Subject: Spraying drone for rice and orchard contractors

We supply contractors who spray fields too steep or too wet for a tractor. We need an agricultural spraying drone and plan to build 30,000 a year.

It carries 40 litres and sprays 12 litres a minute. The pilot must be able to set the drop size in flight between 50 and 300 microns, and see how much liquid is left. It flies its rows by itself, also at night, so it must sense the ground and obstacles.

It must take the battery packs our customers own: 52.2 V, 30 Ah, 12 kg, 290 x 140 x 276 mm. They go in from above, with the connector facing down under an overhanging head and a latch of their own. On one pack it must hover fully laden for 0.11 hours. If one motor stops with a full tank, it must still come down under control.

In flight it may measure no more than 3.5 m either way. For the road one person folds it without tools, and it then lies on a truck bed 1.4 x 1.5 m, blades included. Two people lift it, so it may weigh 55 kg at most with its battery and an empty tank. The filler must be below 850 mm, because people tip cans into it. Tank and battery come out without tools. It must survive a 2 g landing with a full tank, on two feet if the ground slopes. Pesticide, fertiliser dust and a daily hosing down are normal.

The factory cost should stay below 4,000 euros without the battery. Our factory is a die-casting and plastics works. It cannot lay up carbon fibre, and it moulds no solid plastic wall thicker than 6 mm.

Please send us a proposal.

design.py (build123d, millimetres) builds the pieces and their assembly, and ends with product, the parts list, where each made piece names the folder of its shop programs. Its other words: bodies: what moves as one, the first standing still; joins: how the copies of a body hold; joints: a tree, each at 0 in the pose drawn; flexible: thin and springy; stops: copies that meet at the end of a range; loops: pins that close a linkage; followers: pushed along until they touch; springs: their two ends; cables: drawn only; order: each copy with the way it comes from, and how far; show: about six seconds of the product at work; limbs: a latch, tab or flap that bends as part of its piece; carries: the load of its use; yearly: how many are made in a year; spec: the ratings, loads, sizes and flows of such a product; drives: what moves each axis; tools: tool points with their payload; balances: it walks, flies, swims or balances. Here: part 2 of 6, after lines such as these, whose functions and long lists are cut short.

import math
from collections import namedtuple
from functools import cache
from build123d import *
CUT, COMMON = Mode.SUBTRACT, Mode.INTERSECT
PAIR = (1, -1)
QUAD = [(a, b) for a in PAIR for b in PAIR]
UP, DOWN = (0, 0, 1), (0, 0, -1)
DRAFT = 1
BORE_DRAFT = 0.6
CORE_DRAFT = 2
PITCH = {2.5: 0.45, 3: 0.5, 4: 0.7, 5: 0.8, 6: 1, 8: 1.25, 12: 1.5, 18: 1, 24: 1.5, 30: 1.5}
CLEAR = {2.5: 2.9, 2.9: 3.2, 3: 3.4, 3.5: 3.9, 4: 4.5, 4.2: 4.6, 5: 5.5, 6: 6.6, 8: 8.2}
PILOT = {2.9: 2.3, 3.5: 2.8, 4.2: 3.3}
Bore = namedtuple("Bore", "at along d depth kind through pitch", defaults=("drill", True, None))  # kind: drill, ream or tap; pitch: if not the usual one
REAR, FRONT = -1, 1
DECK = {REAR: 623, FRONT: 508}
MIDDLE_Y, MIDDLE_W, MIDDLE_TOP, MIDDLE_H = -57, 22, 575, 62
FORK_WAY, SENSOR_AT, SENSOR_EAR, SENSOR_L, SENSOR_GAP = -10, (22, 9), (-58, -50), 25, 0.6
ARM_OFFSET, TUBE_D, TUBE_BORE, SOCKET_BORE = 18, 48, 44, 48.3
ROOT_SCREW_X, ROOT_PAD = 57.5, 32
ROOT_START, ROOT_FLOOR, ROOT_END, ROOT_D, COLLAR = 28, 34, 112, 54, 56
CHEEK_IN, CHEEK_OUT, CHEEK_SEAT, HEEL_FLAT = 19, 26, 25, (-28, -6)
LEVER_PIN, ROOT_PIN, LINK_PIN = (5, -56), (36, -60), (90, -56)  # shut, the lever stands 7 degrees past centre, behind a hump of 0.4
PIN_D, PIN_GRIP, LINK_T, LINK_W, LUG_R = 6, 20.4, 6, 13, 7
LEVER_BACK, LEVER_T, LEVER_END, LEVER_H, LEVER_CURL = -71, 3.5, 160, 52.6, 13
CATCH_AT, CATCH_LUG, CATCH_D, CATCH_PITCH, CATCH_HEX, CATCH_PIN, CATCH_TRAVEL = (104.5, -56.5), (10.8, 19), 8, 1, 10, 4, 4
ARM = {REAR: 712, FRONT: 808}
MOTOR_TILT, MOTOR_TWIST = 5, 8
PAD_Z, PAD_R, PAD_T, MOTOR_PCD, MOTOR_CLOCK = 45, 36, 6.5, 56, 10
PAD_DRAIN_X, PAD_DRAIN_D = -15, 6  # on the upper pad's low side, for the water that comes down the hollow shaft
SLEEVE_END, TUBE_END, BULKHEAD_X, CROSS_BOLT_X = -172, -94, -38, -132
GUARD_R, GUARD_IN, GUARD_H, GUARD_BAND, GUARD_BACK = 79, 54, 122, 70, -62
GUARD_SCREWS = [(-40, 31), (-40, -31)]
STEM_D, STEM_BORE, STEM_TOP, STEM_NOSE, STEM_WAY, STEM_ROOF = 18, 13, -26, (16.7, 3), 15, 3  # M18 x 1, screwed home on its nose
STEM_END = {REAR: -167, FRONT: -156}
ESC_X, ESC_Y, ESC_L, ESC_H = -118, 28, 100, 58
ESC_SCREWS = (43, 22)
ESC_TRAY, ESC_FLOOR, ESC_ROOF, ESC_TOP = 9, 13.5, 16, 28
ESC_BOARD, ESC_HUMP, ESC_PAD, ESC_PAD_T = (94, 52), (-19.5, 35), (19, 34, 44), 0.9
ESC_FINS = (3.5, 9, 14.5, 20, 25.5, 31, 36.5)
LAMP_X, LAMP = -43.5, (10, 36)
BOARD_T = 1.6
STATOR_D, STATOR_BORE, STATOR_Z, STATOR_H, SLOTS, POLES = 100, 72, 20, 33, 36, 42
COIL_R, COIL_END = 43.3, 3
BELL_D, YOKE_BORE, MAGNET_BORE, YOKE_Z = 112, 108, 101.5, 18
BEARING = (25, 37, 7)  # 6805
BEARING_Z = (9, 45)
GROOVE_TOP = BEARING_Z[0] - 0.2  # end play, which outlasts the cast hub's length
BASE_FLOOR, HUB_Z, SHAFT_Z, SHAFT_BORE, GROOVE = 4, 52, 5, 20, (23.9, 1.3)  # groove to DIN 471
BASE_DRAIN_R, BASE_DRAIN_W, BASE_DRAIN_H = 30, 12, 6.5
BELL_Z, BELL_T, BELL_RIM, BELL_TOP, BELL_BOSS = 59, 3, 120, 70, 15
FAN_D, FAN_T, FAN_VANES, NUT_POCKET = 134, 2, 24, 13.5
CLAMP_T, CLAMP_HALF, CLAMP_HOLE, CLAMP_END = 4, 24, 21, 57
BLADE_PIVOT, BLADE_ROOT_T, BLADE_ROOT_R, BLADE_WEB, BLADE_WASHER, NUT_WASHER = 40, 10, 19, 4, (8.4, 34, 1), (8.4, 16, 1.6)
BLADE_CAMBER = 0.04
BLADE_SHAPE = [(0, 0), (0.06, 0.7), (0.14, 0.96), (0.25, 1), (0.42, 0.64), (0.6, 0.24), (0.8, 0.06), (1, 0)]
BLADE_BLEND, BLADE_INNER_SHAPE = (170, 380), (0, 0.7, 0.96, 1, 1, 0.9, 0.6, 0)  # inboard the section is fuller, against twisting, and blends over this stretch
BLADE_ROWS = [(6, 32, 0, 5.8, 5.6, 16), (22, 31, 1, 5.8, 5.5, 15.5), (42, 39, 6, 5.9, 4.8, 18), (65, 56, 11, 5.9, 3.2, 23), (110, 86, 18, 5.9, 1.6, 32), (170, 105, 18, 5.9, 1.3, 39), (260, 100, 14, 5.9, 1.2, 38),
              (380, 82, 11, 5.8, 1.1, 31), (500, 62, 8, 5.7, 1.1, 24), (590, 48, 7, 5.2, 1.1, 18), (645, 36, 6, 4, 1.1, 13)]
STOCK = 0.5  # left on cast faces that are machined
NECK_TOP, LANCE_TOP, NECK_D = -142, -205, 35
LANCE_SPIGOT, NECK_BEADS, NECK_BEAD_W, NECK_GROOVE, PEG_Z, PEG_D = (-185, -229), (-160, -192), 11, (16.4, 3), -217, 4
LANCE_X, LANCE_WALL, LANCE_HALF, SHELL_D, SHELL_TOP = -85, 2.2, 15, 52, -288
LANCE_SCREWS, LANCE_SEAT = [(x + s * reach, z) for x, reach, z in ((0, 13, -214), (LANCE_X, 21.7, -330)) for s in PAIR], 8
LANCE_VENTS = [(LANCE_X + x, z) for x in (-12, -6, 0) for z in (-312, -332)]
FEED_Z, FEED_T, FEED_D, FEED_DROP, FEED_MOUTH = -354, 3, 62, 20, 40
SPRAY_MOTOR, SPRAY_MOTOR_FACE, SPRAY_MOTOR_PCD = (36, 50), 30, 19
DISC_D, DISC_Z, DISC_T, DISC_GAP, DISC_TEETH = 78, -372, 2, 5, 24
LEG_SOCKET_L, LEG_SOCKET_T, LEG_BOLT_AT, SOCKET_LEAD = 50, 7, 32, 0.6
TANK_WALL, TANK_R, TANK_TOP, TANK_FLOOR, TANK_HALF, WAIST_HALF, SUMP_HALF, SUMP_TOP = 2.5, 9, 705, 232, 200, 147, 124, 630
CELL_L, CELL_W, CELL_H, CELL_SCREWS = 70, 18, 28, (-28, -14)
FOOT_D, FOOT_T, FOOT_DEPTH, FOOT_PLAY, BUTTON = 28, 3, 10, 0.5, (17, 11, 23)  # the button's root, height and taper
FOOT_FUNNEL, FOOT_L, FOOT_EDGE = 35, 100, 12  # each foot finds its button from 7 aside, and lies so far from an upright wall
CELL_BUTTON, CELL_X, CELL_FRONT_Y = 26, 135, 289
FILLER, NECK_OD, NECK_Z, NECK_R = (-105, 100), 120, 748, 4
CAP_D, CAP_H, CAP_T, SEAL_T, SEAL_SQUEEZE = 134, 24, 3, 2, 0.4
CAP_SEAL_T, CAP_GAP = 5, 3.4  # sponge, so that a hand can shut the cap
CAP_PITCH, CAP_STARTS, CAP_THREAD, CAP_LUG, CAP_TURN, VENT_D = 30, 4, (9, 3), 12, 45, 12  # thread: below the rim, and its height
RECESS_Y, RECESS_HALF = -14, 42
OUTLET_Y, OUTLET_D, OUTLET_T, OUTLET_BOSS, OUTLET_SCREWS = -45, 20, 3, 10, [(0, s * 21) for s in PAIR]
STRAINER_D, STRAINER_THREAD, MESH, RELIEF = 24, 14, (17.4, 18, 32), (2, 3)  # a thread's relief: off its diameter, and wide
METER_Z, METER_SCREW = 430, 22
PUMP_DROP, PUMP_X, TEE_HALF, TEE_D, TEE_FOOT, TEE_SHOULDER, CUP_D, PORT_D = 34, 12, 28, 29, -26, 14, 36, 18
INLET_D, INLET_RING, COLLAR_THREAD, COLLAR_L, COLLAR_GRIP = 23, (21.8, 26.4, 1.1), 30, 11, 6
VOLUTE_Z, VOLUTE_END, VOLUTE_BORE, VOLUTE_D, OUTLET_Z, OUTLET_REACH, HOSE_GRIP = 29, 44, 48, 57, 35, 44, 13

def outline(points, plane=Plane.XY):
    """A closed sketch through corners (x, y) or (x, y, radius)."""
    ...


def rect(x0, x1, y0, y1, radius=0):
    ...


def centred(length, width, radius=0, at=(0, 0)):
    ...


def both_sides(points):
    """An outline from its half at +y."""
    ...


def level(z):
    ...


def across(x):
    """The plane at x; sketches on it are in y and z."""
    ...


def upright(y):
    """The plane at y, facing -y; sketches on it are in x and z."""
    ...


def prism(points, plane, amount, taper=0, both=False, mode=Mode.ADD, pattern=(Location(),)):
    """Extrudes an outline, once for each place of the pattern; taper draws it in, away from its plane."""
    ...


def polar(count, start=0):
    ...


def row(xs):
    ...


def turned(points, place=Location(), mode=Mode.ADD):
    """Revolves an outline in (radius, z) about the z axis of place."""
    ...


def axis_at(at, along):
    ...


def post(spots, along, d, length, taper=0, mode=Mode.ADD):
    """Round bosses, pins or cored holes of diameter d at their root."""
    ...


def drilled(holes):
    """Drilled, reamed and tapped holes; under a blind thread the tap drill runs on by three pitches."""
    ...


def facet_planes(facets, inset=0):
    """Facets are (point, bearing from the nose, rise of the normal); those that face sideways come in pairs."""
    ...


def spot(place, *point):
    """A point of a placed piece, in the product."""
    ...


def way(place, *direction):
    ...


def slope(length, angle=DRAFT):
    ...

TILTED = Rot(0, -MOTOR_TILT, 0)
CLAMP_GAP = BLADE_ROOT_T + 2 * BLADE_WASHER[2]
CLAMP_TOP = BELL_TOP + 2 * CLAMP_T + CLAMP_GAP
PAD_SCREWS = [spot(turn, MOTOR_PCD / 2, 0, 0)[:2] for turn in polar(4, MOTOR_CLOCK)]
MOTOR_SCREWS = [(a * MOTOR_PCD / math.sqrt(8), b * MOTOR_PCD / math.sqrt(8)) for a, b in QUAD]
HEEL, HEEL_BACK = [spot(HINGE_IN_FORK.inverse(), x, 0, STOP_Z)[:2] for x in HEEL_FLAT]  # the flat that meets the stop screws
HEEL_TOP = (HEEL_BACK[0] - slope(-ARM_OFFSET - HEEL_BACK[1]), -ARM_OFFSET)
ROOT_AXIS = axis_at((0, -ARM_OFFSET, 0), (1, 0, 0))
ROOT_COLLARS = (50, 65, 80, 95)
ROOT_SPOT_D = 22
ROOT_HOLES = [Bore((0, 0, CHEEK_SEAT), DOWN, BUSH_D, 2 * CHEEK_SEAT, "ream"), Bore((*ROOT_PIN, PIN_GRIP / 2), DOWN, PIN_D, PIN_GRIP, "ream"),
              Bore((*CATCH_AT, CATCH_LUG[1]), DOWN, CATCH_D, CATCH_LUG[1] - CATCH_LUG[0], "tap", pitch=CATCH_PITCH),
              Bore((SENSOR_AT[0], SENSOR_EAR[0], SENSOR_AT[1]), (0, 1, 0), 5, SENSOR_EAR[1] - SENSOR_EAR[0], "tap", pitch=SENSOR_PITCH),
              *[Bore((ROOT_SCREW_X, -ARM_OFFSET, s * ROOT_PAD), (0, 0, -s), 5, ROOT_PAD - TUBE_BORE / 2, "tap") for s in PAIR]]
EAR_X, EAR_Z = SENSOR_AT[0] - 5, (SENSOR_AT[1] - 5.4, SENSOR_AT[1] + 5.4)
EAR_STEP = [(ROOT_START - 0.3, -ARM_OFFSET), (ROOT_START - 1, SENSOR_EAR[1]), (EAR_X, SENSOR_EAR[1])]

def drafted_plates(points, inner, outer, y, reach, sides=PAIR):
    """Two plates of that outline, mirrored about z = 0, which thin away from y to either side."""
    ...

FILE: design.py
@cache
def cast_arm_root():
    parting, edge = upright(-ARM_OFFSET), -ARM_OFFSET - COLLAR / 2
    with BuildPart() as part:
        turned(rect(0, ROOT_D / 2, ROOT_START + 1, ROOT_END), ROOT_AXIS)
        for x0, x1 in [(ROOT_START, ROOT_FLOOR), *[(x - 1.8, x + 1.8) for x in ROOT_COLLARS], (ROOT_END - 6, ROOT_END - 1)]:
            sections = [outline(rect(x0 + a, x1 - a, -h, h), upright(-ARM_OFFSET + y)) for y, h, a in ((-COLLAR / 2, 20, 0.5), (-20, 29, 0.35), (0, 29.5, 0), (20, 29, 0.35), (COLLAR / 2, 20, 0.5))]
            loft(sections, ruled=True)
        prism(rect(ROOT_FLOOR - 1, ROOT_END - 3, -29.6, 29.6), parting, 1.5, 3, both=True)
        add(drafted_plates([HEEL_TOP, HEEL_BACK, HEEL, (ROOT_START + 2, HEEL[1]), (ROOT_START + 2, 4), (4, 15, 12), (-14, 15, 13)], CHEEK_IN, CHEEK_OUT, -ARM_OFFSET, 40))
        x, y = ROOT_PIN
        add(drafted_plates([(ROOT_START + 0.6, edge + 5), (ROOT_START + 1, y - LUG_R, 6), (x + 5, y - LUG_R, 6), (x + 26, edge + 5)], LINK_T / 2 + 0.1, PIN_GRIP / 2, edge + 6, 30))
        x, y = CATCH_AT
        add(drafted_plates([(x - 6.7, edge + 12), (x - 6.2, y - 6.5, 5.5), (x + 5.6, y - 6.5, 5.5), (x + 6.1, edge + 12)], *CATCH_LUG, edge + 13, 32, PAIR[:1]))
        add(drafted_plates([*EAR_STEP, (EAR_X + 0.3, SENSOR_EAR[0]), (ROOT_START + 2, SENSOR_EAR[0]), (ROOT_START + 2.7, -ARM_OFFSET)], *EAR_Z, -ARM_OFFSET, 42, PAIR[:1]))
        prism(centred(14, 2 * ROOT_PAD, 0, (ROOT_SCREW_X, 0)), parting, 6, 0.6, both=True)
        mouth = SOCKET_BORE / 2 - 0.3
        floor = mouth - slope(ROOT_END - ROOT_FLOOR, 0.6)
        turned([(0, ROOT_START - 1), (18.3, ROOT_START - 1), (18.3, ROOT_START + 0.6), (18.6, ROOT_FLOOR + STOCK), (floor, ROOT_FLOOR + STOCK), (mouth, ROOT_END), (0, ROOT_END)], ROOT_AXIS, CUT)
    return part.part


def socket_profile(floor, mouth, bore=SOCKET_BORE):
    """The bore for a tube, with its lead-in."""
    lead = math.copysign(SOCKET_LEAD, floor - mouth)
    return [(0, floor), (bore / 2, floor), (bore / 2, mouth + lead), (bore / 2 + SOCKET_LEAD, mouth), (0, mouth)]


def make_arm_root():
    with BuildPart() as part:
        add(cast_arm_root())
        turned(socket_profile(ROOT_FLOOR, ROOT_END), ROOT_AXIS, CUT)
        for s in PAIR:
            post([(0, 0, s * CHEEK_SEAT)], (0, 0, s), ROOT_SPOT_D, 3, mode=CUT)
        drilled(ROOT_HOLES)
    return part.part


LEVER_HOLES = [*[Bore((*LEVER_PIN, s * LEVER_H / 2), (0, 0, -s), PIN_D, 6, "ream") for s in PAIR], Bore((*LINK_PIN, PIN_GRIP / 2), DOWN, PIN_D, PIN_GRIP, "ream"),
               Bore((*CATCH_AT, PIN_GRIP / 2), DOWN, CATCH_PIN + 1, 4)]
LEVER_RELIEF = [(SENSOR_AT[0] - 4, LEVER_BACK), (SENSOR_AT[0] - 5, LEVER_BACK + LEVER_T + 0.5), (LEVER_PIN[0] - LUG_R - 1, LEVER_PIN[1] - 5)]  # clears the frame as the lever opens


def cast_latch_lever():
    """A channel that is open toward the arm and narrows to a grip; a heel on its flanges stops on the root's last collar."""
    start, lug, stop = LEVER_PIN[0] - LUG_R, LEVER_PIN[1] + LUG_R, -ARM_OFFSET - COLLAR / 2
    with BuildPart() as part:
        prism(both_sides([(start, LEVER_H / 2), (30, LEVER_H / 2, 10), (68, PIN_GRIP / 2, 10), (LEVER_END, PIN_GRIP / 2, 4)]), upright(LEVER_BACK), -26, DRAFT)
        prism(both_sides([(start - 5, LEVER_H / 2 - 3.2), (29, LEVER_H / 2 - 3.2, 7), (67, PIN_GRIP / 2 - 3.2, 13), (LEVER_END + 5, PIN_GRIP / 2 - 3.2)]), upright(LEVER_BACK + 26), 26 - LEVER_T, CORE_DRAFT, mode=CUT)
        prism([*LEVER_RELIEF, (start - 1, lug - 6), (start + 4, lug, 4), (100, lug), (104, stop), (ROOT_END, stop), (124, LEVER_BACK + 9, 8), (LEVER_END - 14, LEVER_BACK + 6, 14), (LEVER_END + 1, LEVER_BACK + LEVER_CURL),
               (LEVER_END + 1, LEVER_BACK)], level(0), 30, both=True, mode=COMMON)
    return part.part


def make_latch_lever():
    with BuildPart() as part:
        add(cast_latch_lever())
        drilled(LEVER_HOLES)
    return part.part


LINK_L = math.dist(ROOT_PIN, LINK_PIN)
LINK = Pos(*ROOT_PIN, -LINK_T / 2) * Rot(0, 0, math.degrees(math.atan2(LINK_PIN[1] - ROOT_PIN[1], LINK_PIN[0] - ROOT_PIN[0])))
LINK_OUTLINE = rect(-LINK_W / 2, LINK_L + LINK_W / 2, -LINK_W / 2, LINK_W / 2, 6)
LINK_HOLES = [Bore((x, 0, LINK_T), DOWN, PIN_D, LINK_T, "ream") for x in (0, LINK_L)]


def make_latch_link():
    with BuildPart() as part:
        prism(LINK_OUTLINE, level(0), LINK_T)
        drilled(LINK_HOLES)
    return part.part


PIN_SHANK, PIN_HEAD, PIN_GROOVE, PIN_L = 5.95, (10, 2), (5, 0.75), 23.5  # groove to DIN 6799


def make_latch_pin():
    with BuildPart() as part:
        r, head = PIN_SHANK / 2, PIN_HEAD[0] / 2
        turned([(0, -PIN_L), (r - 0.5, -PIN_L), (r, 0.5 - PIN_L), (r, 0), (head, 0), (head, PIN_HEAD[1] - 0.5), (head - 0.5, PIN_HEAD[1]), (0, PIN_HEAD[1])])
        turned(rect(PIN_GROOVE[0] / 2, head, -PIN_GRIP - PIN_GROOVE[1], -PIN_GRIP), mode=CUT)
    return part.part


def arm_tube(end, side):
    """Roll-wrapped carbon tube, in the mount's coordinates; its two cross holes set the motors' twist."""
    with BuildPart() as part:
        turned(rect(TUBE_BORE / 2, TUBE_D / 2, ROOT_FLOOR - ARM[end], TUBE_END), axis_at((0, 0, 0), (1, 0, 0)))
        post([(CROSS_BOLT_X, 0, -TUBE_D)], UP, CLEAR[5], 2 * TUBE_D, mode=CUT)
        turned(rect(0, 2.6, -TUBE_D, TUBE_D), Pos(ROOT_SCREW_X - ARM[end], 0, 0) * Rot(side * MOTOR_TWIST, 0, 0), CUT)
    return part.part


# ---------------------------------------------------------------- arm tip
SLEEVE_AXIS = axis_at((0, 0, 0), (1, 0, 0))
BOLT_PAD = 28
GUARD_POST = GUARD_IN + 0.8
ESC_BOSSES = [(ESC_X + a * ESC_SCREWS[0], b * ESC_SCREWS[1]) for a, b in QUAD]
MOUNT_PAD_HOLES = {s: [Bore((x, y, s * PAD_Z), (0, 0, -s), 5, PAD_T + 2.5, "tap") for x, y in PAD_SCREWS] for s in PAIR}  # about the motors' axis
PAD_DRAIN = Bore(spot(TILTED, PAD_DRAIN_X, 0, PAD_Z), way(TILTED, *DOWN), PAD_DRAIN_D, PAD_T + 2.5)
STEM_DRILL, STEM_TAPPED = STEM_D - PITCH[STEM_D], STEM_TOP - 2
MOUNT_HOLES = [Bore((CROSS_BOLT_X, 0, BOLT_PAD * s), (0, 0, -s), CLEAR[5], 6) for s in PAIR]
MOUNT_HOLES += [Bore((x, s * ESC_Y, z), (0, -s, 0), 3, 10, "tap", False) for x, z in ESC_BOSSES for s in PAIR]
MOUNT_HOLES += [Bore(spot(TILTED, x, s * GUARD_POST, z), (0, -s, 0), 3, 8, "tap", False) for x, z in GUARD_SCREWS for s in PAIR]


def mount_head():
    """Two pads on a web and a bulkhead, about the motors' axis."""
    lean = slope(PAD_R, 0.7)
    with BuildPart() as part:
        for s in PAIR:
            outer, inner = PAD_Z + 0.3, PAD_Z - PAD_T + 0.5
            prism([(y, s * z) for y, z in ((-PAD_R - 1, outer), (0, outer + lean), (PAD_R + 1, outer), (PAD_R + 1, inner + lean), (0, inner), (-PAD_R - 1, inner + lean))], across(0), 50, both=True)
        prism(both_sides([(BULKHEAD_X - 2, 0), (BULKHEAD_X - 1.5, 30), (-16, PAD_R, 20), (15, PAD_R, 30), (PAD_R - 0.3, 15, 30), (PAD_R, 0)]), level(0), 50, both=True, mode=COMMON)
        prism(centred(4, 2 * PAD_Z - 6, 0, (BULKHEAD_X, 0)), Plane.XZ, 29, 0.7, both=True)
        prism(rect(13, PAD_R - 3, 3 - PAD_Z, PAD_Z - 3), Plane.XZ, 1.5, 3, both=True)
        prism(centred(3.2, 2 * PAD_Z - 6, 0, (PAD_R - 4, 0)), Plane.XZ, 14, DRAFT, both=True)
        prism(rect(-12, 13.5, PAD_T - 1 - PAD_Z, STEM_TOP + STEM_ROOF, 2), Plane.XZ, 12, DRAFT, both=True)  # the stem's socket
        for s in PAIR:
            for x, width, reach in ((PAD_SCREWS[0][0], 9, 10), (0, 19, 32), (PAD_SCREWS[2][0], 9, 10)):  # more thread for the motor screws
                prism(centred(width, 4, 1, (x, s * (PAD_Z - PAD_T))), Plane.XZ, reach, 0.7, both=True)
            post([(x, 0, z) for x, z in GUARD_SCREWS], (0, s, 0), 7.8, GUARD_POST, 0.7)
    return part.part


MOUNT_CORE = [(0, SLEEVE_END), (SOCKET_BORE / 2 - 0.3, SLEEVE_END), (SOCKET_BORE / 2 - 1.1, TUBE_END - STOCK), (22, TUBE_END - STOCK), (21.3, BULKHEAD_X + 6), (0, BULKHEAD_X + 6)]


def mount_core():
    with BuildPart() as part:
        turned(MOUNT_CORE, SLEEVE_AXIS)
    return part.part


def stem_core():
    with BuildPart() as part:
        post([(slope((PAD_Z - STEM_TOP) / 2, MOTOR_TILT), 0, STEM_TOP + 6)], DOWN, STEM_WAY - 2.8, 70, -CORE_DRAFT)
    return part.part


@cache
def cast_motor_mount():
    with BuildPart() as part:
        turned([(0, SLEEVE_END), (ROOT_D / 2, SLEEVE_END), (ROOT_D / 2, TUBE_END + 2), (24.5, TUBE_END + 8), (24.5, BULKHEAD_X + 4), (0, BULKHEAD_X + 4)], SLEEVE_AXIS)
        split(bisect_by=Plane(TILTED * Location(across(BULKHEAD_X))), keep=Keep.BOTTOM)
        add(TILTED * mount_head())
        for s in PAIR:
            post([(x, 0, z) for x, z in ESC_BOSSES], (0, s, 0), 7.8, ESC_Y, DRAFT)
        prism(centred(13, 2 * BOLT_PAD, 0, (CROSS_BOLT_X, 0)), Plane.XZ, 6, 0.6, both=True)
        add([mount_core(), stem_core()], mode=CUT)
    return part.part


def make_motor_mount():
    with BuildPart() as part:
        add(cast_motor_mount())
        for s in PAIR:
            prism(centred(100, 100), Plane(TILTED * Pos(0, 0, s * PAD_Z)), s * 5, mode=CUT)
            drilled([h._replace(at=spot(TILTED, *h.at), along=way(TILTED, *h.along)) for h in MOUNT_PAD_HOLES[s]])
        for d, top in ((STEM_WAY, 0), (STEM_DRILL, STEM_TOP), (STEM_D, STEM_TAPPED)):
            turned(rect(0, d / 2, -PAD_Z - 1, top), TILTED, CUT)
        turned(socket_profile(TUBE_END, SLEEVE_END), SLEEVE_AXIS, CUT)
        drilled([*MOUNT_HOLES, PAD_DRAIN])
    return part.part


GUARD_SEAT, GUARD_WELL, GUARD_SLEEVE = GUARD_POST + 6, 10, 6


def guard_section(radius, back, z):
    with BuildSketch(level(z)) as sketch:
        with BuildLine():
            ThreePointArc((0, -radius), (radius - 1, 0), (0, radius))
            for s in PAIR:
                TangentArc((0, s * radius), (GUARD_BACK, s * back), tangent=(-1, -s * 0.012))
            Line((GUARD_BACK, back), (GUARD_BACK, -back))
        make_face()
    return sketch.sketch


def guard_room():
    with BuildPart() as part:
        prism(both_sides([(-120, GUARD_IN + slope(120)), (GUARD_IN - 1, GUARD_IN - slope(GUARD_IN - 1), GUARD_IN - 2)]), level(0), GUARD_H, both=True)
    return part.part


def guard_wells(side):
    with BuildPart() as part:
        post([(x, side * GUARD_SEAT, z) for x, z in GUARD_SCREWS], (0, side, 0), GUARD_WELL, 24, -CORE_DRAFT)
        post([(x, side * GUARD_SEAT, z) for x, z in GUARD_SCREWS], (0, -side, 0), GUARD_SLEEVE + 0.2, 7)
    return part.part


def make_motor_guard():
    """A barrel of skinned foam, open toward the arm."""
    rim = (GUARD_IN + 5, GUARD_IN + 4)
    band = (GUARD_R, GUARD_R - 15)
    with BuildPart() as part:
        loft([guard_section(*rim, -GUARD_H / 2), guard_section(*band, -GUARD_BAND / 2), guard_section(*band, GUARD_BAND / 2), guard_section(*rim, GUARD_H / 2)], ruled=True)
        add([guard_room(), guard_wells(1), guard_wells(-1)], mode=CUT)
    return part.part


STEM_HOLES = [Bore((0, STEM_D / 2, NECK_TOP + 2), (0, -1, 0), 3, 3)]  # for a hook spanner


def stem_profile(end):
    """Outside of the fixed tube that passes through the lower rotor, from its top down."""
    r, nose, start, foot = STEM_D / 2, STEM_NOSE[0] / 2, STEM_TOP - STEM_NOSE[1], STEM_END[end]
    return [(nose, STEM_TOP), (nose, start + r - nose), (r, start), (r, foot + 0.5), (r - 0.5, foot)]


def neck_groove(z):
    floor, width = NECK_GROOVE
    turned(rect(floor / 2, STEM_D, z - width / 2, z + width / 2), mode=CUT)


def stem(end):
    with BuildPart() as part:
        points = stem_profile(end)
        turned([(STEM_BORE / 2, points[0][1]), *points, (STEM_BORE / 2, points[-1][1])])
        drilled(STEM_HOLES)
        if end == REAR:
            neck_groove(NECK_BEADS[0])
    return part.part


def make_lance_stem():
    return stem(REAR)


def make_antenna_stem():
    return stem(FRONT)


# ---------------------------------------------------------------- speed controller
ESC_CORNERS = [(a * ESC_SCREWS[0], b * ESC_SCREWS[1]) for a, b in QUAD]


def tray_room():
    with BuildPart() as part:
        prism(centred(ESC_L - 4, ESC_H - 4, 3), level(ESC_TRAY), 2 - ESC_TRAY, DRAFT)
        prism(rect(ESC_L / 2 - 5, ESC_L / 2 + 3, -18, 18), level(ESC_TRAY), 2 - ESC_TRAY, 3)
    return part.part


def make_controller_tray():
    """Its mouth holds the socket; board and seam are potted in silicone, which is left out"""
    with BuildPart() as part:
        prism(centred(ESC_L, ESC_H, 5), level(ESC_TRAY), -ESC_TRAY, DRAFT)
        add(tray_room(), mode=CUT)
        post([(x, y, 2) for x, y in ESC_CORNERS], UP, 7, ESC_TRAY - 2, DRAFT)
        post([(x, y, 0) for x, y in ESC_CORNERS], UP, CLEAR[3] + 0.2, ESC_TRAY, BORE_DRAFT, CUT)
    return part.part


def case_room():
    with BuildPart() as part:
        prism(centred(ESC_L - 4, ESC_H - 4, 3), level(ESC_TRAY), ESC_FLOOR - ESC_TRAY, 4)
        prism(centred(ESC_HUMP[1] - 4, ESC_H - 10, 2, (ESC_HUMP[0], 0)), level(ESC_FLOOR), ESC_TOP - 2 - ESC_FLOOR, 3)
    return part.part


def make_controller_case():
    """Finned over the transistors, humped over the capacitors."""
    with BuildPart() as part:
        prism(centred(ESC_L, ESC_H, 5), level(ESC_TRAY), ESC_ROOF - ESC_TRAY, CORE_DRAFT)
        prism(centred(ESC_HUMP[1], ESC_H - 4, 3, (ESC_HUMP[0], 0)), level(ESC_ROOF), ESC_TOP - ESC_ROOF, CORE_DRAFT)
        prism(centred(2.4, ESC_H - 4), level(ESC_ROOF), ESC_TOP - ESC_ROOF, CORE_DRAFT, pattern=row(ESC_FINS))
        add(case_room(), mode=CUT)
        post([(x, y, ESC_FLOOR) for x, y in ESC_CORNERS], DOWN, 6.8, ESC_FLOOR - ESC_TRAY - BOARD_T, 3)
        post([(x, y, ESC_ROOF) for x, y in ESC_CORNERS], DOWN, CLEAR[3] + 0.4, 6, 3, CUT)
        prism(centred(5, LAMP[1] - 8, 2, (LAMP_X, 0)), level(ESC_ROOF), ESC_FLOOR - ESC_ROOF, 4, mode=CUT)
    return part.part


def make_lamp_lens():
    with BuildPart() as part:
        prism(centred(*LAMP, 3), level(0), ESC_TOP - ESC_ROOF, CORE_DRAFT)
        fillet(part.edges().group_by(Axis.Z)[-1], 2)
        prism(centred(LAMP[0] - 3.6, LAMP[1] - 3.6, 1.2), level(0), ESC_TOP - ESC_ROOF - 1.8, CORE_DRAFT, mode=CUT)
    return part.part


def board(size, holes, hole_d=3.2, radius=3, thickness=BOARD_T):
    with BuildPart() as part:
        with BuildSketch():
            RectangleRounded(*size, radius)
            with Locations(*holes):
                Circle(hole_d / 2, mode=CUT)
        extrude(amount=thickness)
    return part.part


def make_controller_board():
    return board(ESC_BOARD, ESC_CORNERS)


# ---------------------------------------------------------------- lift motor
SEAT_R, STATOR_TOP, BASE_R = BEARING[1] / 2 - 0.01, STATOR_Z + STATOR_H, 37.5  # N7 for the bearings
LOWER_SHOULDER = BEARING_Z[0] + BEARING[2]


def base_drains():
    """A window at the foot of each rib, which drains the trough on both sides of it."""
    with BuildPart() as part:
        prism(rect(BASE_DRAIN_R, BASE_R + 3, -BASE_DRAIN_W / 2, BASE_DRAIN_W / 2, 1.5), level(-STOCK), BASE_DRAIN_H + STOCK, 4, pattern=polar(4))
    return part.part


@cache
def cast_motor_base():
    """Bearing tube and stator carrier, joined by a floor and four ribs."""
    seat, carrier = SEAT_R - STOCK, STATOR_BORE / 2 + 0.3
    with BuildPart() as part:
        turned([(seat + 0.2, -STOCK), (BASE_R + 0.4, -STOCK), (BASE_R, STATOR_Z + STOCK), (carrier + 0.5, STATOR_Z + STOCK), (carrier, STATOR_TOP), (34.3, STATOR_TOP), (33.6, BASE_FLOOR, 1),
                (22, BASE_FLOOR, 1), (21.2, HUB_Z), (seat + 0.2, HUB_Z), (seat, BEARING_Z[1] + STOCK), (17.3, BEARING_Z[1] + STOCK), (16.8, LOWER_SHOULDER - STOCK), (seat - 0.2, LOWER_SHOULDER - STOCK)])
        prism(rect(20, 35.3, -1.6, 1.6), level(BASE_FLOOR - 1), 30, DRAFT, pattern=polar(4))
        post([(x, y, BASE_FLOOR) for x, y in MOTOR_SCREWS], DOWN, CLEAR[5] + 0.4, BASE_FLOOR + STOCK, 3, CUT)
        add(base_drains(), mode=CUT)
    return part.part


def make_motor_base():
    with BuildPart() as part:
        add(cast_motor_base())
        turned([(0, -1), (40, -1), (40, 0), (SEAT_R + 0.5, 0), (SEAT_R, 0.5), (SEAT_R, LOWER_SHOULDER), (0, LOWER_SHOULDER)], mode=CUT)
        turned([(0, BEARING_Z[1]), (SEAT_R, BEARING_Z[1]), (SEAT_R, HUB_Z - 0.5), (SEAT_R + 0.5, HUB_Z), (0, HUB_Z)], mode=CUT)
        r = STATOR_BORE / 2 - 0.02
        turned([(r, STATOR_Z), (40, STATOR_Z), (40, STATOR_TOP), (r - 0.5, STATOR_TOP), (r, STATOR_TOP - 0.5)], mode=CUT)
    return part.part


def make_stator():
    """36 wound teeth on a laminated ring."""
    with BuildPart() as part:
        with BuildSketch(level(STATOR_Z)):
            Circle(STATOR_D / 2)
            Circle(STATOR_BORE / 2, mode=CUT)
            with PolarLocations(STATOR_D / 2, SLOTS, 180 / SLOTS):
                Rectangle(4, 2, mode=CUT)
        extrude(amount=STATOR_H)
        with BuildSketch(level(STATOR_Z - COIL_END)):
            with PolarLocations(COIL_R, SLOTS):
                Rectangle(8.6, 6)
        extrude(amount=STATOR_H + 2 * COIL_END)
    return part.part


def make_magnet_ring():
    with BuildPart() as part:
        with BuildSketch(level(STATOR_Z)):
            Circle(YOKE_BORE / 2 - 0.03)
            Circle(MAGNET_BORE / 2, mode=CUT)
            with PolarLocations(MAGNET_BORE / 2, POLES):
                Rectangle(4.4, 1.4, mode=CUT)
        extrude(amount=STATOR_H)
    return part.part


def make_rotor_yoke():
    with BuildPart() as part:
        turned(rect(YOKE_BORE / 2, BELL_D / 2, YOKE_Z, BELL_Z))
        chamfer(part.edges().filter_by(GeomType.CIRCLE), 0.3)
    return part.part


BELL_BOSSES = [(a * BELL_BOSS, b * BELL_BOSS) for a, b in QUAD]
SPIGOT_R, SPIGOT_Z, HUB_TOP, HUB_BORE = YOKE_BORE / 2 - 0.03, BELL_Z - 5.5, BELL_TOP - 2.5, BEARING[0] - 0.04
BELL_HOLES = [Bore((x, y, BELL_TOP), DOWN, 5, BELL_TOP - BELL_Z, "tap") for x, y in BELL_BOSSES]


@cache
def cast_rotor_bell():
    """Hub, four spokes and a rim; the motor screws are driven through its windows."""
    top, bore = BELL_Z + BELL_T, HUB_BORE / 2 - STOCK
    with BuildPart() as part:
        turned([(bore + 0.2, HUB_Z - STOCK), (14.1, HUB_Z - STOCK), (14.3, HUB_Z + 1), (15.8, HUB_Z + 2), (16, BELL_Z), (51, BELL_Z), (51.3, SPIGOT_Z), (SPIGOT_R + 0.3, SPIGOT_Z), (SPIGOT_R + 0.5, BELL_Z - STOCK),
                (BELL_RIM / 2, BELL_Z - STOCK), (BELL_RIM / 2, BELL_Z), (BELL_RIM / 2 - 0.2, top), (17.2, top), (17, HUB_TOP), (bore + 0.2, HUB_TOP), (bore - 0.2, BELL_Z)])
        prism(both_sides([(20.5, 7, 2), (22, 16.5, 2), (37.5, 31, 2), (48.5, 12, 20)]), level(top), -BELL_T, 3, mode=CUT, pattern=polar(4))
        prism(rect(22, 48, -1.5, 1.5), level(top), 4, 3, pattern=polar(4, 45))
        post([(x, y, top) for x, y in BELL_BOSSES], UP, 10.6, BELL_TOP - top, CORE_DRAFT)
        post([(x, y, BELL_TOP) for x, y in BELL_BOSSES], DOWN, 3.8, BELL_TOP - BELL_Z, CORE_DRAFT, CUT)
    return part.part


def make_rotor_bell():
    with BuildPart() as part:
        add(cast_rotor_bell())
        r = HUB_BORE / 2
        turned([(0, HUB_Z - 1), (20, HUB_Z - 1), (20, HUB_Z), (r, HUB_Z), (r, BELL_TOP), (0, BELL_TOP)], mode=CUT)
        turned([(SPIGOT_R - 0.5, SPIGOT_Z), (SPIGOT_R, SPIGOT_Z + 0.5), (SPIGOT_R, BELL_Z), (65, BELL_Z), (65, SPIGOT_Z)], mode=CUT)
        drilled(BELL_HOLES)
    return part.part


SHAFT_D, SHAFT_FLANGE, SHAFT_TOP = BEARING[0] + 0.01, 29, HUB_TOP + 2  # k5 in the bearings


def make_motor_shaft():
    with BuildPart() as part:
        r = SHAFT_D / 2
        turned([(SHAFT_BORE / 2, SHAFT_Z), (r - 0.5, SHAFT_Z), (r, SHAFT_Z + 1), (r, HUB_TOP), (SHAFT_FLANGE / 2, HUB_TOP), (SHAFT_FLANGE / 2, SHAFT_TOP), (SHAFT_BORE / 2, SHAFT_TOP)])
        turned(rect(GROOVE[0] / 2, r + 1, GROOVE_TOP - GROOVE[1], GROOVE_TOP), mode=CUT)
        turned(rect(r - 0.3, r + 1, HUB_TOP - GROOVE[1], HUB_TOP), mode=CUT)  # relief under the flange
    return part.part


BEARING_SPACER = (BEARING[0] + 0.2, 28, BEARING_Z[1] - LOWER_SHOULDER)


def make_bearing_spacer():
    """Between the inner rings, so that the shaft is pressed in without loading the balls"""
    return ring(*BEARING_SPACER)


def make_fan_disc():
    with BuildPart() as part:
        under = BELL_TOP - FAN_T
        post([(0, 0, under)], UP, FAN_D, FAN_T, CORE_DRAFT)
        prism(rect(51, FAN_D / 2 - 1.5, -0.8, 0.8), level(under), BELL_Z + BELL_T - under, DRAFT, pattern=polar(FAN_VANES, 180 / FAN_VANES))
        prism(centred(2 * BELL_BOSS + 11, 2 * BELL_BOSS + 11, 5.5), level(under), FAN_T, mode=CUT)
        post([(s * BLADE_PIVOT, 0, under) for s in PAIR], DOWN, 21, 4, CORE_DRAFT)
        pocket = [spot(turn, NUT_POCKET / math.sqrt(3), 0, 0)[:2] for turn in polar(6, 30)]  # holds a blade's nut, so that one key changes the blade
        post([(s * BLADE_PIVOT, 0, BELL_TOP) for s in PAIR], DOWN, NUT_WASHER[1] + 1, FAN_T, BORE_DRAFT, CUT)
        prism(pocket, level(under - 4), 4, BORE_DRAFT, mode=CUT, pattern=row(s * BLADE_PIVOT for s in PAIR))
    return part.part


CLAMP_OUTLINE = [(a * x, a * y, r) for a in PAIR for x, y, r in ((CLAMP_END, -15, 14), (CLAMP_END, 15, 14), (20, CLAMP_HALF, 20), (-20, CLAMP_HALF, 20))]
CLAMP_HOLES = [((0, 0), CLAMP_HOLE), *[(at, CLEAR[5]) for at in BELL_BOSSES], *[((s * BLADE_PIVOT, 0), CLEAR[8]) for s in PAIR]]


def plate(points, holes, thickness, windows=()):
    with BuildPart() as part:
        prism(points, level(0), thickness)
        for at, d in holes:
            with Locations(at):
                Hole(d / 2)
        for window in windows:
            prism(window, level(0), thickness, mode=CUT)
    return part.part


def make_clamp_plate():
    return plate(CLAMP_OUTLINE, CLAMP_HOLES, CLAMP_T)


SPACER_GATE = BELL_BOSS + 5.7  # a flat for the gate


def make_clamp_spacer():
    with BuildPart() as part:
        post([(0, 0, 0)], UP, CLAMP_HOLE + 8, CLAMP_GAP, 1.5)
        prism(rect(BELL_BOSS, SPACER_GATE, BELL_BOSS - 2.5, BELL_BOSS + 2.5), level(0), CLAMP_GAP, 1.5)
        post([(x, y, 0) for x, y in BELL_BOSSES], UP, 11, CLAMP_GAP, 1.5)
        for angle in (45, 135):
            prism(centred(40, 4.5), Plane(Rot(0, 0, angle)), CLAMP_GAP, 1.5)
        post([(0, 0, 0)], UP, CLAMP_HOLE + 1.2, CLAMP_GAP, 3, CUT)
        post([(x, y, 0) for x, y in BELL_BOSSES], UP, CLEAR[5] + 1.1, CLAMP_GAP, 3, CUT)
    return part.part


BOLT_SHANK, BOLT_PLAIN, BOLT_BLANK, BOLT_THREAD, BOLT_L = 8, CLAMP_TOP - BELL_TOP - 1, 7.2, 12, 32.5  # the thread runs on into the washer, so that the nut squeezes the clamp
BOLT_HEAD = [(BOLT_BLANK / 2, -BOLT_PLAIN - 0.2), (BOLT_SHANK / 2, -BOLT_PLAIN), (BOLT_SHANK / 2, 0), (7, 0), (7, 0.7), (5.9, 2.4), (3.4, 4.4), (0, 4.4)]


def make_blade_bolt():
    """An M8 button head with a plain shank that bears in both clamp plates, on which the blade turns."""
    start = BOLT_THREAD - BOLT_L
    with BuildPart() as part:
        turned([(0, -BOLT_L), (4, -BOLT_L), (4, start), (BOLT_BLANK / 2, start), *BOLT_HEAD])
        hexagon(5, 4.4, -2.6, CUT)
    return part.part

def blade_section(x, chord, pitch, thickness, land, lead):
    """A cambered aerofoil with a narrow land at each edge."""
    cos, sin = math.cos(math.radians(pitch)), math.sin(math.radians(pitch))
    camber = BLADE_CAMBER * chord * min(pitch / 6, 1)
    inner = min(max(BLADE_BLEND[1] - x, 0) / (BLADE_BLEND[1] - BLADE_BLEND[0]), 1)
    faces = []
    for s in PAIR:
        points = []
        for (f, slim), full in zip(BLADE_SHAPE, BLADE_INNER_SHAPE):
            along, fullness = lead - f * chord, slim + inner * (full - slim)
            rise = 4 * camber * f * (1 - f) + s * (land + fullness * (thickness - land)) / 2
            points.append((along * cos, along * sin + rise))
        faces.append(points)
    with BuildSketch(across(x)) as sketch:
        with BuildLine():
            Spline(*faces[0])
            Line(faces[0][-1], faces[1][-1])
            Spline(*faces[1][::-1])
            Line(faces[1][0], faces[0][0])
        make_face()
    return sketch.sketch


@cache
def make_ccw_blade():
    half = BLADE_ROOT_T / 2
    with BuildPart() as part:
        loft([blade_section(*row) for row in BLADE_ROWS])
        turned(both_sides([(0, half), (BLADE_ROOT_R - 1.5, half), (BLADE_ROOT_R - 0.05, half - 2.2), (BLADE_ROOT_R, 0)]), Rot(0, 0, 180))
        for s in PAIR:
            turned([(8, s * half), (8.2, s * BLADE_WEB / 2), (15.8, s * BLADE_WEB / 2), (16, s * half)], mode=CUT)
        post([(0, 0, -half)], UP, CLEAR[8], BLADE_ROOT_T, mode=CUT)
    return part.part


def make_cw_blade():
    with BuildPart() as part:
        mirror(make_ccw_blade(), about=Plane.XZ)
    return part.part


# ---------------------------------------------------------------- lance and atomizer
def make_lance_neck():
    """Bonded to stem and spigot, with two beads in the groove of each. It bridges their gap, so that the lance gives to a knock and sways at 6 Hz, far below the rotors' 17 to 30."""
    r, bore, (floor, width) = NECK_D / 2, STEM_D / 2 + 0.05, NECK_GROOVE
    with BuildPart() as part:
        turned([(bore, NECK_TOP), (r, NECK_TOP, 1.5), (r - 0.4, LANCE_TOP + 22, 3), (r - 2.8, LANCE_TOP + 16, 3), (r - 3, LANCE_TOP), (bore, LANCE_TOP)])
        for z, turn in zip(NECK_BEADS, (0, 90)):
            prism(centred(STEM_D + 2, NECK_BEAD_W), level(z), width / 2 - 0.1, both=True, pattern=[Rot(0, 0, turn)])
        post([(0, 0, LANCE_TOP)], UP, floor + 0.2, NECK_TOP - LANCE_TOP, mode=CUT)
    return part.part


SPIGOT_HOLES = [Bore((0, STEM_D / 2, PEG_Z), (0, -1, 0), PEG_D, STEM_D)]


def make_lance_spigot():
    r, bore, (top, foot) = STEM_D / 2, STEM_BORE / 2, LANCE_SPIGOT
    with BuildPart() as part:
        turned([(bore, top), (r - 0.5, top), (r, top - 0.5), (r, foot), (bore, foot)])
        neck_groove(NECK_BEADS[1])
        drilled(SPIGOT_HOLES)
    return part.part


@cache
def lance_body(inset=0):
    """The crank and the motor shell."""
    with BuildPart() as part:
        crank = outline([(-18, LANCE_TOP, 7), (18, LANCE_TOP, 7), (18, -232, 20), (-62, -322, 8), (-84, -298, 8), (-18, -226, 10)], Plane.XZ)
        extrude(offset(crank, -inset, mode=Mode.PRIVATE) if inset else crank, LANCE_HALF - inset, both=True, taper=CORE_DRAFT)
        fillet(part.edges().group_by(Axis.Y)[0] + part.edges().group_by(Axis.Y)[-1], 5 - inset)
        r = SHELL_D / 2 - inset
        turned([(0, FEED_Z - inset), (r, FEED_Z - inset), (r, SHELL_TOP - 3 - inset, 8 - inset), (0, SHELL_TOP - inset)], Pos(LANCE_X, 0, 0) * Rot(0, 0, 180))
    return part.part


VALVE_X, VALVE_THREAD = LANCE_X + FEED_MOUTH + 9, 16
HOSE_EXIT = (VALVE_X, 0, -303)
FEED_AXIS = FEED_Z - FEED_T / 2


def lance_half(side):
    """The half at y on that side; ribs with round seats grip the spigot and the motor, and a peg stands in the spigot's cross hole."""
    out = (0, side, 0)
    screws = [(x, 0, z) for x, z in LANCE_SCREWS]
    with BuildPart() as inside:
        for x, z, width in ((0, -226, 50), (LANCE_X - 4, -322, 48), (LANCE_X, -342, 60)):
            prism(centred(width, 2.2, 0, (x, z)), upright(side * 30), side * 30, 0.6)
        post(screws, out, 7, 30, -DRAFT)
        post([(0, 0, PEG_Z)], out, PEG_D + 0.5, 30, -DRAFT)
        add(lance_body(LANCE_WALL / 2), mode=COMMON)
    with BuildPart() as part:
        add(lance_body())
        add(lance_body(LANCE_WALL), mode=CUT)
        add(inside.part)
        post([(0, 0, LANCE_TOP + 1)], DOWN, STEM_D, LANCE_TOP + 1 - LANCE_SPIGOT[1], mode=CUT)
        post([(0, side * (STEM_BORE / 2 + 0.1), PEG_Z)], out, PEG_D - 0.15, 3, -BORE_DRAFT)
        for at in LANCE_VENTS:
            prism(centred(3, 12, 1, at), upright(side * 30), side * 12, DRAFT, mode=CUT)
        post([(LANCE_X, 0, FEED_Z)], UP, *SPRAY_MOTOR, mode=CUT)
        post([(LANCE_X, 0, FEED_AXIS)], (1, 0, 0), 13, FEED_MOUTH, mode=CUT)
        post([HOSE_EXIT], UP, 15, 26, mode=CUT)
        split(bisect_by=upright(side * 0.2), keep=Keep.BOTTOM if side > 0 else Keep.TOP)
        if side > 0:
            post(screws, out, PILOT[2.9], 9, BORE_DRAFT, CUT)
        else:
            post(screws, out, CLEAR[2.9], 12, -BORE_DRAFT, CUT)
            post([(x, side * LANCE_SEAT, z) for x, z in LANCE_SCREWS], out, 6, 20, -DRAFT, CUT)
    return part.part


def make_lance_shell():
    return lance_half(1)


def make_lance_cover():
    return lance_half(-1)


def feed_duct():
    with BuildPart() as part:
        turned([(0, FEED_DROP - 2.5), (2.35, FEED_DROP - 2.5), (2.6, FEED_MOUTH), (0, FEED_MOUTH)], axis_at((0, 0, FEED_AXIS), (1, 0, 0)))
    return part.part


FEED_HOLES = [Bore((FEED_MOUTH, 0, FEED_AXIS), (-1, 0, 0), 8, VALVE_THREAD + 1, "tap", False)]


def moulded_feed_plate():
    """Closes the motor shell and leads the liquid from the valve onto the disc."""
    with BuildPart() as part:
        post([(0, 0, FEED_Z)], DOWN, FEED_D, FEED_T)
        turned([(0, 15.2), (5, 15.6), (6, 22), (6, FEED_MOUTH), (0, FEED_MOUTH)], axis_at((0, 0, FEED_AXIS), (1, 0, 0)))
        add(feed_duct(), mode=CUT)
        post([(FEED_DROP, 0, FEED_AXIS)], DOWN, 4.6, 8, -BORE_DRAFT, CUT)
        post([(0, 0, FEED_Z)], DOWN, 10.2, FEED_T, mode=CUT)
        post([(0, s * SPRAY_MOTOR_PCD / 2, FEED_Z) for s in PAIR], DOWN, CLEAR[3], FEED_T, mode=CUT)
    return part.part


def make_feed_plate():
    with BuildPart() as part:
        add(moulded_feed_plate())
        drilled(FEED_HOLES)
    return part.part


DISC_SHOULDER, DISC_FLAT = DISC_Z + 3, 2


def make_spray_disc():
    with BuildPart() as part:
        post([(0, 0, DISC_Z)], UP, DISC_D, DISC_T)
        post([(0, 0, DISC_Z + DISC_T)], UP, 9.5, 7, DRAFT)
        prism(rect(28, DISC_D / 2 - 0.5, -0.8, 0.8), level(DISC_Z + DISC_T), DISC_GAP, DRAFT, pattern=polar(DISC_TEETH))
        post([(0, 0, DISC_Z)], UP, 4.2, 4, -BORE_DRAFT, CUT)
        with BuildSketch(level(DISC_SHOULDER)):
            Circle(2.55)
            split(bisect_by=across(DISC_FLAT + 0.05), keep=Keep.BOTTOM)
        extrude(amount=8, taper=-BORE_DRAFT, mode=CUT)
    return part.part


def make_upper_disc():
    with BuildPart() as part:
        z = DISC_Z + DISC_T + DISC_GAP
        turned([(23, z), (26.3, z), (26.4, z - 1), (27.8, z - 1), (27.9, z), (DISC_D / 2, z), (DISC_D / 2, z + 1.6), (23, z + 1.6)])
    return part.part


# ---------------------------------------------------------------- tank
REAR_SEAT, FRONT_SEAT = MIDDLE_TOP + CELL_H + FOOT_T, DECK[FRONT] + CELL_H + FOOT_T
TANK_BACK, TANK_FRONT = MIDDLE_Y - FOOT_EDGE, CELL_FRONT_Y + FOOT_EDGE
TANK_HEAD = [(TANK_BACK, REAR_SEAT), (-10, REAR_SEAT), (235, FRONT_SEAT), (TANK_FRONT, FRONT_SEAT), (TANK_FRONT, TANK_TOP), (TANK_BACK, TANK_TOP)]
TANK_POCKET = (110, 50, 14)
TANK_HEAD_FACETS = [((TANK_HALF, 0, 675), 90, 45), ((0, TANK_FRONT, 640), 0, 42), ((TANK_HALF, 246, 600), 42, 0)]
TANK_SUMP = [(-42, SUMP_TOP), (-42, 375), (-76, 325), (-76, TANK_FLOOR), (30, TANK_FLOOR), (190, 262), (222, 330), (262, 480), (262, SUMP_TOP)]


@cache
def tank_body():
    """A wide head that lies on the load cells, over a sump that hangs between the beams."""
    with BuildPart() as sump:
        prism(TANK_SUMP, across(0), WAIST_HALF + 10, both=True)
        prism([(-SUMP_HALF, TANK_FLOOR), (SUMP_HALF, TANK_FLOOR), (WAIST_HALF + 4, SUMP_TOP), (-WAIST_HALF - 4, SUMP_TOP)], upright(0), 400, both=True, mode=COMMON)
        prism(rect(-RECESS_HALF - 12, RECESS_HALF + 12, METER_Z - 137, METER_Z + 110), upright(-80), -80 - RECESS_Y, 8, mode=CUT)
    with BuildPart() as part:
        prism(TANK_HEAD, across(0), TANK_HALF, both=True)
        for plane in facet_planes(TANK_HEAD_FACETS):
            split(bisect_by=plane, keep=Keep.BOTTOM)
        prism([(-16, TANK_TOP - 14), (46, TANK_TOP - 14), (66, TANK_TOP + 1), (-36, TANK_TOP + 1)], upright(0), 400, both=True, mode=CUT)
        add(sump.part)
        fillet(part.edges(), TANK_R)
        width, height, depth = TANK_POCKET
        prism(centred(width, height, 14, (0, FRONT_SEAT + 18 + height / 2)), upright(TANK_FRONT), depth, 15, mode=CUT)
        fillet([e for e in part.edges(Select.LAST) if e.bounding_box().size.Y < 0.01], 5)
    return part.part


@cache
def tank_room():
    return offset(tank_body(), -TANK_WALL, mode=Mode.PRIVATE)


TANK_HOLES = [Bore((0, OUTLET_Y, TANK_FLOOR), UP, OUTLET_D, TANK_WALL + 1)]


def helical(points, angle):
    """An outline in (radius, z), swept along so many degrees of the cap's thread, with its middle on +x."""
    with BuildPart() as part:
        with BuildLine() as path:
            Helix(CAP_PITCH, CAP_PITCH * angle / 360, NECK_OD / 2)
        sweep(outline(points, Plane.XZ), path.wire(), is_frenet=True)
    return Pos(0, 0, -CAP_PITCH * angle / 720) * Rot(0, 0, -angle / 2) * part.part


def tank_neck():
    """Four starts of an eighth-turn thread, which run out before the parting."""
    r, (drop, height), starts = NECK_OD / 2, CAP_THREAD, []
    for s in PAIR:
        with BuildPart() as start:
            add(Rot(0, 0, 90 - 45 * s) * helical(both_sides([(r - 1, 1.8), (r + height, 0.6)]), 76))
            prism([(s * x, y) for x, y in ((14, 15), (15.2, 70), (r - 3.2, 70), (r - 2, 15))], level(0), 10, both=True, mode=COMMON)
        starts += [Pos(*FILLER, NECK_Z - drop) * turn * start.part for turn in polar(2)]
    with BuildPart() as part:
        turned([(0, TANK_TOP - 1), (r + NECK_R + 1, TANK_TOP - 1), (r + NECK_R + 1, TANK_TOP), (r, TANK_TOP, NECK_R), (r, NECK_Z), (0, NECK_Z)], Pos(*FILLER))
        add(starts)
    return part.part


def make_tank():
    with BuildPart() as part:
        add([tank_body(), tank_neck()])
        add(tank_room(), mode=CUT)
        bore, roof = NECK_OD / 2 - TANK_WALL, TANK_TOP - TANK_WALL
        turned([(0, roof - 3), (bore + 7, roof - 3), (bore + 7, roof), (bore, roof, NECK_R + TANK_WALL), (bore, NECK_Z), (0, NECK_Z)], Pos(*FILLER), CUT)
        drilled(TANK_HOLES)
    return part.part


FOOT_FLOOR = BUTTON[0] / 2 - slope(*BUTTON[1:]) + FOOT_PLAY
FOOT_SLOPE = [(-FOOT_D / 2 - 0.5, -3.5), (-5.5, FOOT_T)]


def foot_coring():
    with BuildPart() as part:
        inner, outer = FOOT_FLOOR + 2.8, FOOT_D / 2 - 2.5
        turned([(inner - 1, FOOT_T + 5), (inner, 0), (inner + slope(4, FOOT_FUNNEL), -4), (outer, -4), (outer + 0.3, FOOT_T + 5)])
        prism(centred(FOOT_D, 2.5), level(-4), FOOT_T + 9, DRAFT, mode=CUT, pattern=polar(4)[:2])
    return part.part


def make_tank_foot():
    """A funnel over a load cell's button, under a ribbed saddle that is welded round the tank's edge; +y is toward the upright wall."""
    r, top = FOOT_D / 2, FOOT_T + 3
    with BuildPart() as part:
        prism(rect(-FOOT_L / 2, FOOT_L / 2, -5, FOOT_EDGE, 2), level(top), -top, BORE_DRAFT)
        post([(0, 0, top)], DOWN, FOOT_D, top + FOOT_DEPTH, BORE_DRAFT)
        for y in (-2.5, 7):
            loft([outline(centred(length, t, 0, (0, y)), level(z)) for length, t, z in ((FOOT_L - 6, 2.4, 0), (r + 6, 2, 1 - FOOT_DEPTH))])
        prism([*FOOT_SLOPE, (FOOT_EDGE, FOOT_T, TANK_R), (FOOT_EDGE, 30), (-r - 0.5, 30)], across(0), FOOT_L, both=True, mode=CUT)
        post([(0, 0, 0)], DOWN, 2 * FOOT_FLOOR, FOOT_DEPTH, -FOOT_FUNNEL, CUT)
        add(foot_coring(), mode=CUT)
    return part.part


CAP_LUG_Z = -CAP_GAP - CAP_THREAD[0]
CAP_HOLES = [Bore((0, 0, CAP_T + 4), DOWN, VENT_D, CAP_T + 4, "tap")]


def cap_windows():
    """Outside the seal, over each lug."""
    with BuildPart() as part:
        prism(rect(NECK_OD / 2, NECK_OD / 2 + 4.3, -7.4, 7.4), level(CAP_T), CAP_LUG_Z - 4 - CAP_T, BORE_DRAFT, pattern=polar(CAP_STARTS, 45))
    return part.part


def moulded_tank_cap():
    """z = 0 is the face that presses the seal; four lugs run under the neck's thread."""
    with BuildPart() as part:
        r, neck, bore = CAP_D / 2, NECK_OD / 2, NECK_OD / 2 + CAP_THREAD[1] + 0.25
        turned([(0, 0), (neck - 8, 0), (neck - 7.9, -3), (neck - 5.95, -3), (neck - 5.9, 0), (bore, 0), (bore + slope(CAP_H - CAP_T, BORE_DRAFT), CAP_T - CAP_H), (r, CAP_T - CAP_H), (r - 0.5, CAP_T, 1.5), (0, CAP_T)])
        prism(rect(r - 2, r + 4, -1.2, 1.2), level(CAP_T - CAP_H), CAP_H - 3, DRAFT, pattern=polar(12))
        for s in PAIR:
            prism(centred(96, 2.6, 0, (0, s * 16)), level(CAP_T), 9, DRAFT)
        post([(0, 0, CAP_T)], UP, VENT_D + 6, 4, DRAFT)
        post([(0, 0, 0)], UP, VENT_D - 2, CAP_T + 4, -BORE_DRAFT, CUT)
        add(cap_windows(), mode=CUT)
        lug = helical([(neck + 0.7, -1.3), (neck + 4.7, -0.1), (neck + 4.7, -7), (neck + 0.7, -7)], CAP_LUG)
        add([Pos(0, 0, CAP_LUG_Z) * turn * lug for turn in polar(CAP_STARTS, 45)])
    return part.part


def make_tank_cap():
    with BuildPart() as part:
        add(moulded_tank_cap())
        drilled(CAP_HOLES)
    return part.part


def make_tank_outlet():
    """Welded under the floor, at z = 0; the tee's ears are screwed home on its two bosses, which set the seal's squeeze."""
    bosses, rim = [(x, y, 0) for x, y in OUTLET_SCREWS], (TEE_D + 1) / 2 + 0.05
    with BuildPart() as part:
        prism(plan([(5, -26, 4), (18, -10, 8), (18, 10, 8), (5, 26, 4)]), level(0), -OUTLET_T, CORE_DRAFT)
        post(bosses, DOWN, 9, OUTLET_BOSS, DRAFT)
        turned([(rim, -1), (rim + 2, -1), (rim + 1.9, -OUTLET_T - 1.5), (rim + 0.05, -OUTLET_T - 1.5)])  # centres the seal
        post(bosses, DOWN, PILOT[4.2], OUTLET_BOSS, BORE_DRAFT, CUT)
        post([(0, 0, 0)], DOWN, OUTLET_D, OUTLET_T, mode=CUT)
    return part.part


def spigot_thread(d, tip, shoulder):
    """Trues a moulded spigot for its thread, with lead-in and relief."""
    r, (cut, width), end = d / 2, RELIEF, shoulder - STOCK
    turned([(r - 1, tip), (r, tip + 1), (r, end - width), (r - cut / 2, end - width), (r - cut / 2, end), (r + 1, end), (r + 1, tip)], mode=CUT)


def grip_ribs(d, height, count):
    prism(rect(d / 2 - 1, d / 2 + 2, -1, 1), level(0), height, DRAFT, pattern=polar(count))


STRAINER_GRIP, STRAINER_HEAD = 31, 9


def strainer_room():
    with BuildPart() as part:
        post([(0, 0, 3)], UP, STRAINER_GRIP - 5.5, STRAINER_HEAD, -DRAFT)
    return part.part


def moulded_strainer():
    """A ribbed plug under the tee, which a hand unscrews; z points down. Four fingers carry the mesh, and the dirt comes out inside it."""
    r, seat = STRAINER_D / 2, MESH[0] / 2
    with BuildPart() as part:
        turned([(0, 0), (seat - 2.2, 0), (seat - 2, -STRAINER_THREAD - 3), (seat, -STRAINER_THREAD - 3), (seat + 0.04, -STRAINER_THREAD), (r + 0.2, -STRAINER_THREAD), (r + STOCK, 0), (STRAINER_GRIP / 2, 0),
                (STRAINER_GRIP / 2 - 0.2, STRAINER_HEAD), (0, STRAINER_HEAD)])
        grip_ribs(STRAINER_GRIP, STRAINER_HEAD, 12)
        prism(rect(seat - 2, seat - 0.2, -1.5, 1.5), level(-STRAINER_THREAD - 3), -12, BORE_DRAFT, pattern=polar(4, 45))
        add(strainer_room(), mode=CUT)
    return part.part


def make_strainer():
    with BuildPart() as part:
        add(moulded_strainer())
        spigot_thread(STRAINER_D, -STRAINER_THREAD, 0)
    return part.part


def make_strainer_mesh():
    with BuildPart() as part:
        add(ring(*MESH))
        prism(rect(0, MESH[1], -0.9, 0.9), level(4), MESH[2] - 8, mode=CUT, pattern=polar(12))
    return part.part


# ---------------------------------------------------------------- pumps
TEE_TOP, TEE_EARS, PORT_LEAD = PUMP_DROP - OUTLET_T - SEAL_T, (PUMP_DROP - OUTLET_BOSS - 4, PUMP_DROP - OUTLET_BOSS), 2
TEE_THROAT = TEE_FOOT - SEAL_T + STRAINER_THREAD + MESH[2] - 4  # above it the bore closes round the mesh's rim
INLET_TIP, INLET_END = TEE_SHOULDER + SEAL_T - PUMP_X, VOLUTE_Z - 3 - STOCK
COLLAR_Z = INLET_TIP + 2.4 + INLET_RING[2]
TEE_HOLES = [Bore((0, 0, TEE_FOOT + PORT_LEAD), UP, STRAINER_D, 12.5, "tap", False)]
CUP_DRILL, CUP_TAPPED = COLLAR_THREAD - PITCH[COLLAR_THREAD], 11


def tee_bore(side):
    with BuildPart() as part:
        turned([(0, 0), (PORT_D / 2 - 0.2, 0), (PORT_D / 2, TEE_SHOULDER + STOCK), (CUP_DRILL / 2 - 0.5, TEE_SHOULDER + STOCK), (CUP_DRILL / 2 - 0.3, TEE_HALF), (0, TEE_HALF)], axis_at((0, 0, 0), (side, 0, 0)))
    return part.part


def tee_sump():
    """Its thread starts behind a lead-in, so that the strainer screws home onto its seal."""
    r, start = STRAINER_D / 2, TEE_FOOT + PORT_LEAD
    with BuildPart() as part:
        turned([(0, TEE_FOOT), (r + 0.3, TEE_FOOT), (r + 0.1, start), (r - 0.9, start), (r - 1.3, TEE_THROAT - 3), (MESH[1] / 2 + 0.1, TEE_THROAT), (0, TEE_THROAT)])
    return part.part


def tee_inlet():
    with BuildPart() as part:
        post([(0, 0, TEE_THROAT)], UP, MESH[1] + 0.2, TEE_TOP - TEE_THROAT, -BORE_DRAFT)
        post([(x, y, TEE_EARS[0] - 1) for x, y in OUTLET_SCREWS], UP, CLEAR[4.2], TEE_TOP + 1 - TEE_EARS[0], -BORE_DRAFT)
    return part.part


def moulded_tee():
    r = TEE_D / 2
    with BuildPart() as part:
        turned([(0, TEE_FOOT), (r + 1, TEE_FOOT), (r + 1, TEE_FOOT + 3), (r, TEE_FOOT + 4), (r, TEE_THROAT - 3), (r - 2, TEE_THROAT + 2), (r - 2, TEE_TOP - 3.5), (r + 1, TEE_TOP - 2.5), (r + 1, TEE_TOP), (0, TEE_TOP)], Rot(0, 0, 90))
        for s in PAIR:
            turned([(0, 0), (PORT_D / 2 + 3, 0), (PORT_D / 2 + 3, TEE_SHOULDER - 3.5), (CUP_D / 2, TEE_SHOULDER - 2.5), (CUP_D / 2, TEE_HALF), (0, TEE_HALF)], axis_at((0, 0, 0), (s, 0, 0)))
        prism(rect(-6, 6, TEE_EARS[0] - 0.2, TEE_EARS[1] + 0.2, 1), upright(0), OUTLET_SCREWS[0][1] + 5, BORE_DRAFT, both=True)
        add([tee_bore(1), tee_bore(-1), tee_sump(), tee_inlet()], mode=CUT)
    return part.part


def make_tee():
    with BuildPart() as part:
        add(moulded_tee())
        drilled(TEE_HOLES)
        for s in PAIR:
            for d, depth in ((CUP_DRILL, TEE_HALF - TEE_SHOULDER), (COLLAR_THREAD, CUP_TAPPED)):
                post([(s * TEE_HALF, 0, 0)], (-s, 0, 0), d, depth, mode=CUT)
    return part.part
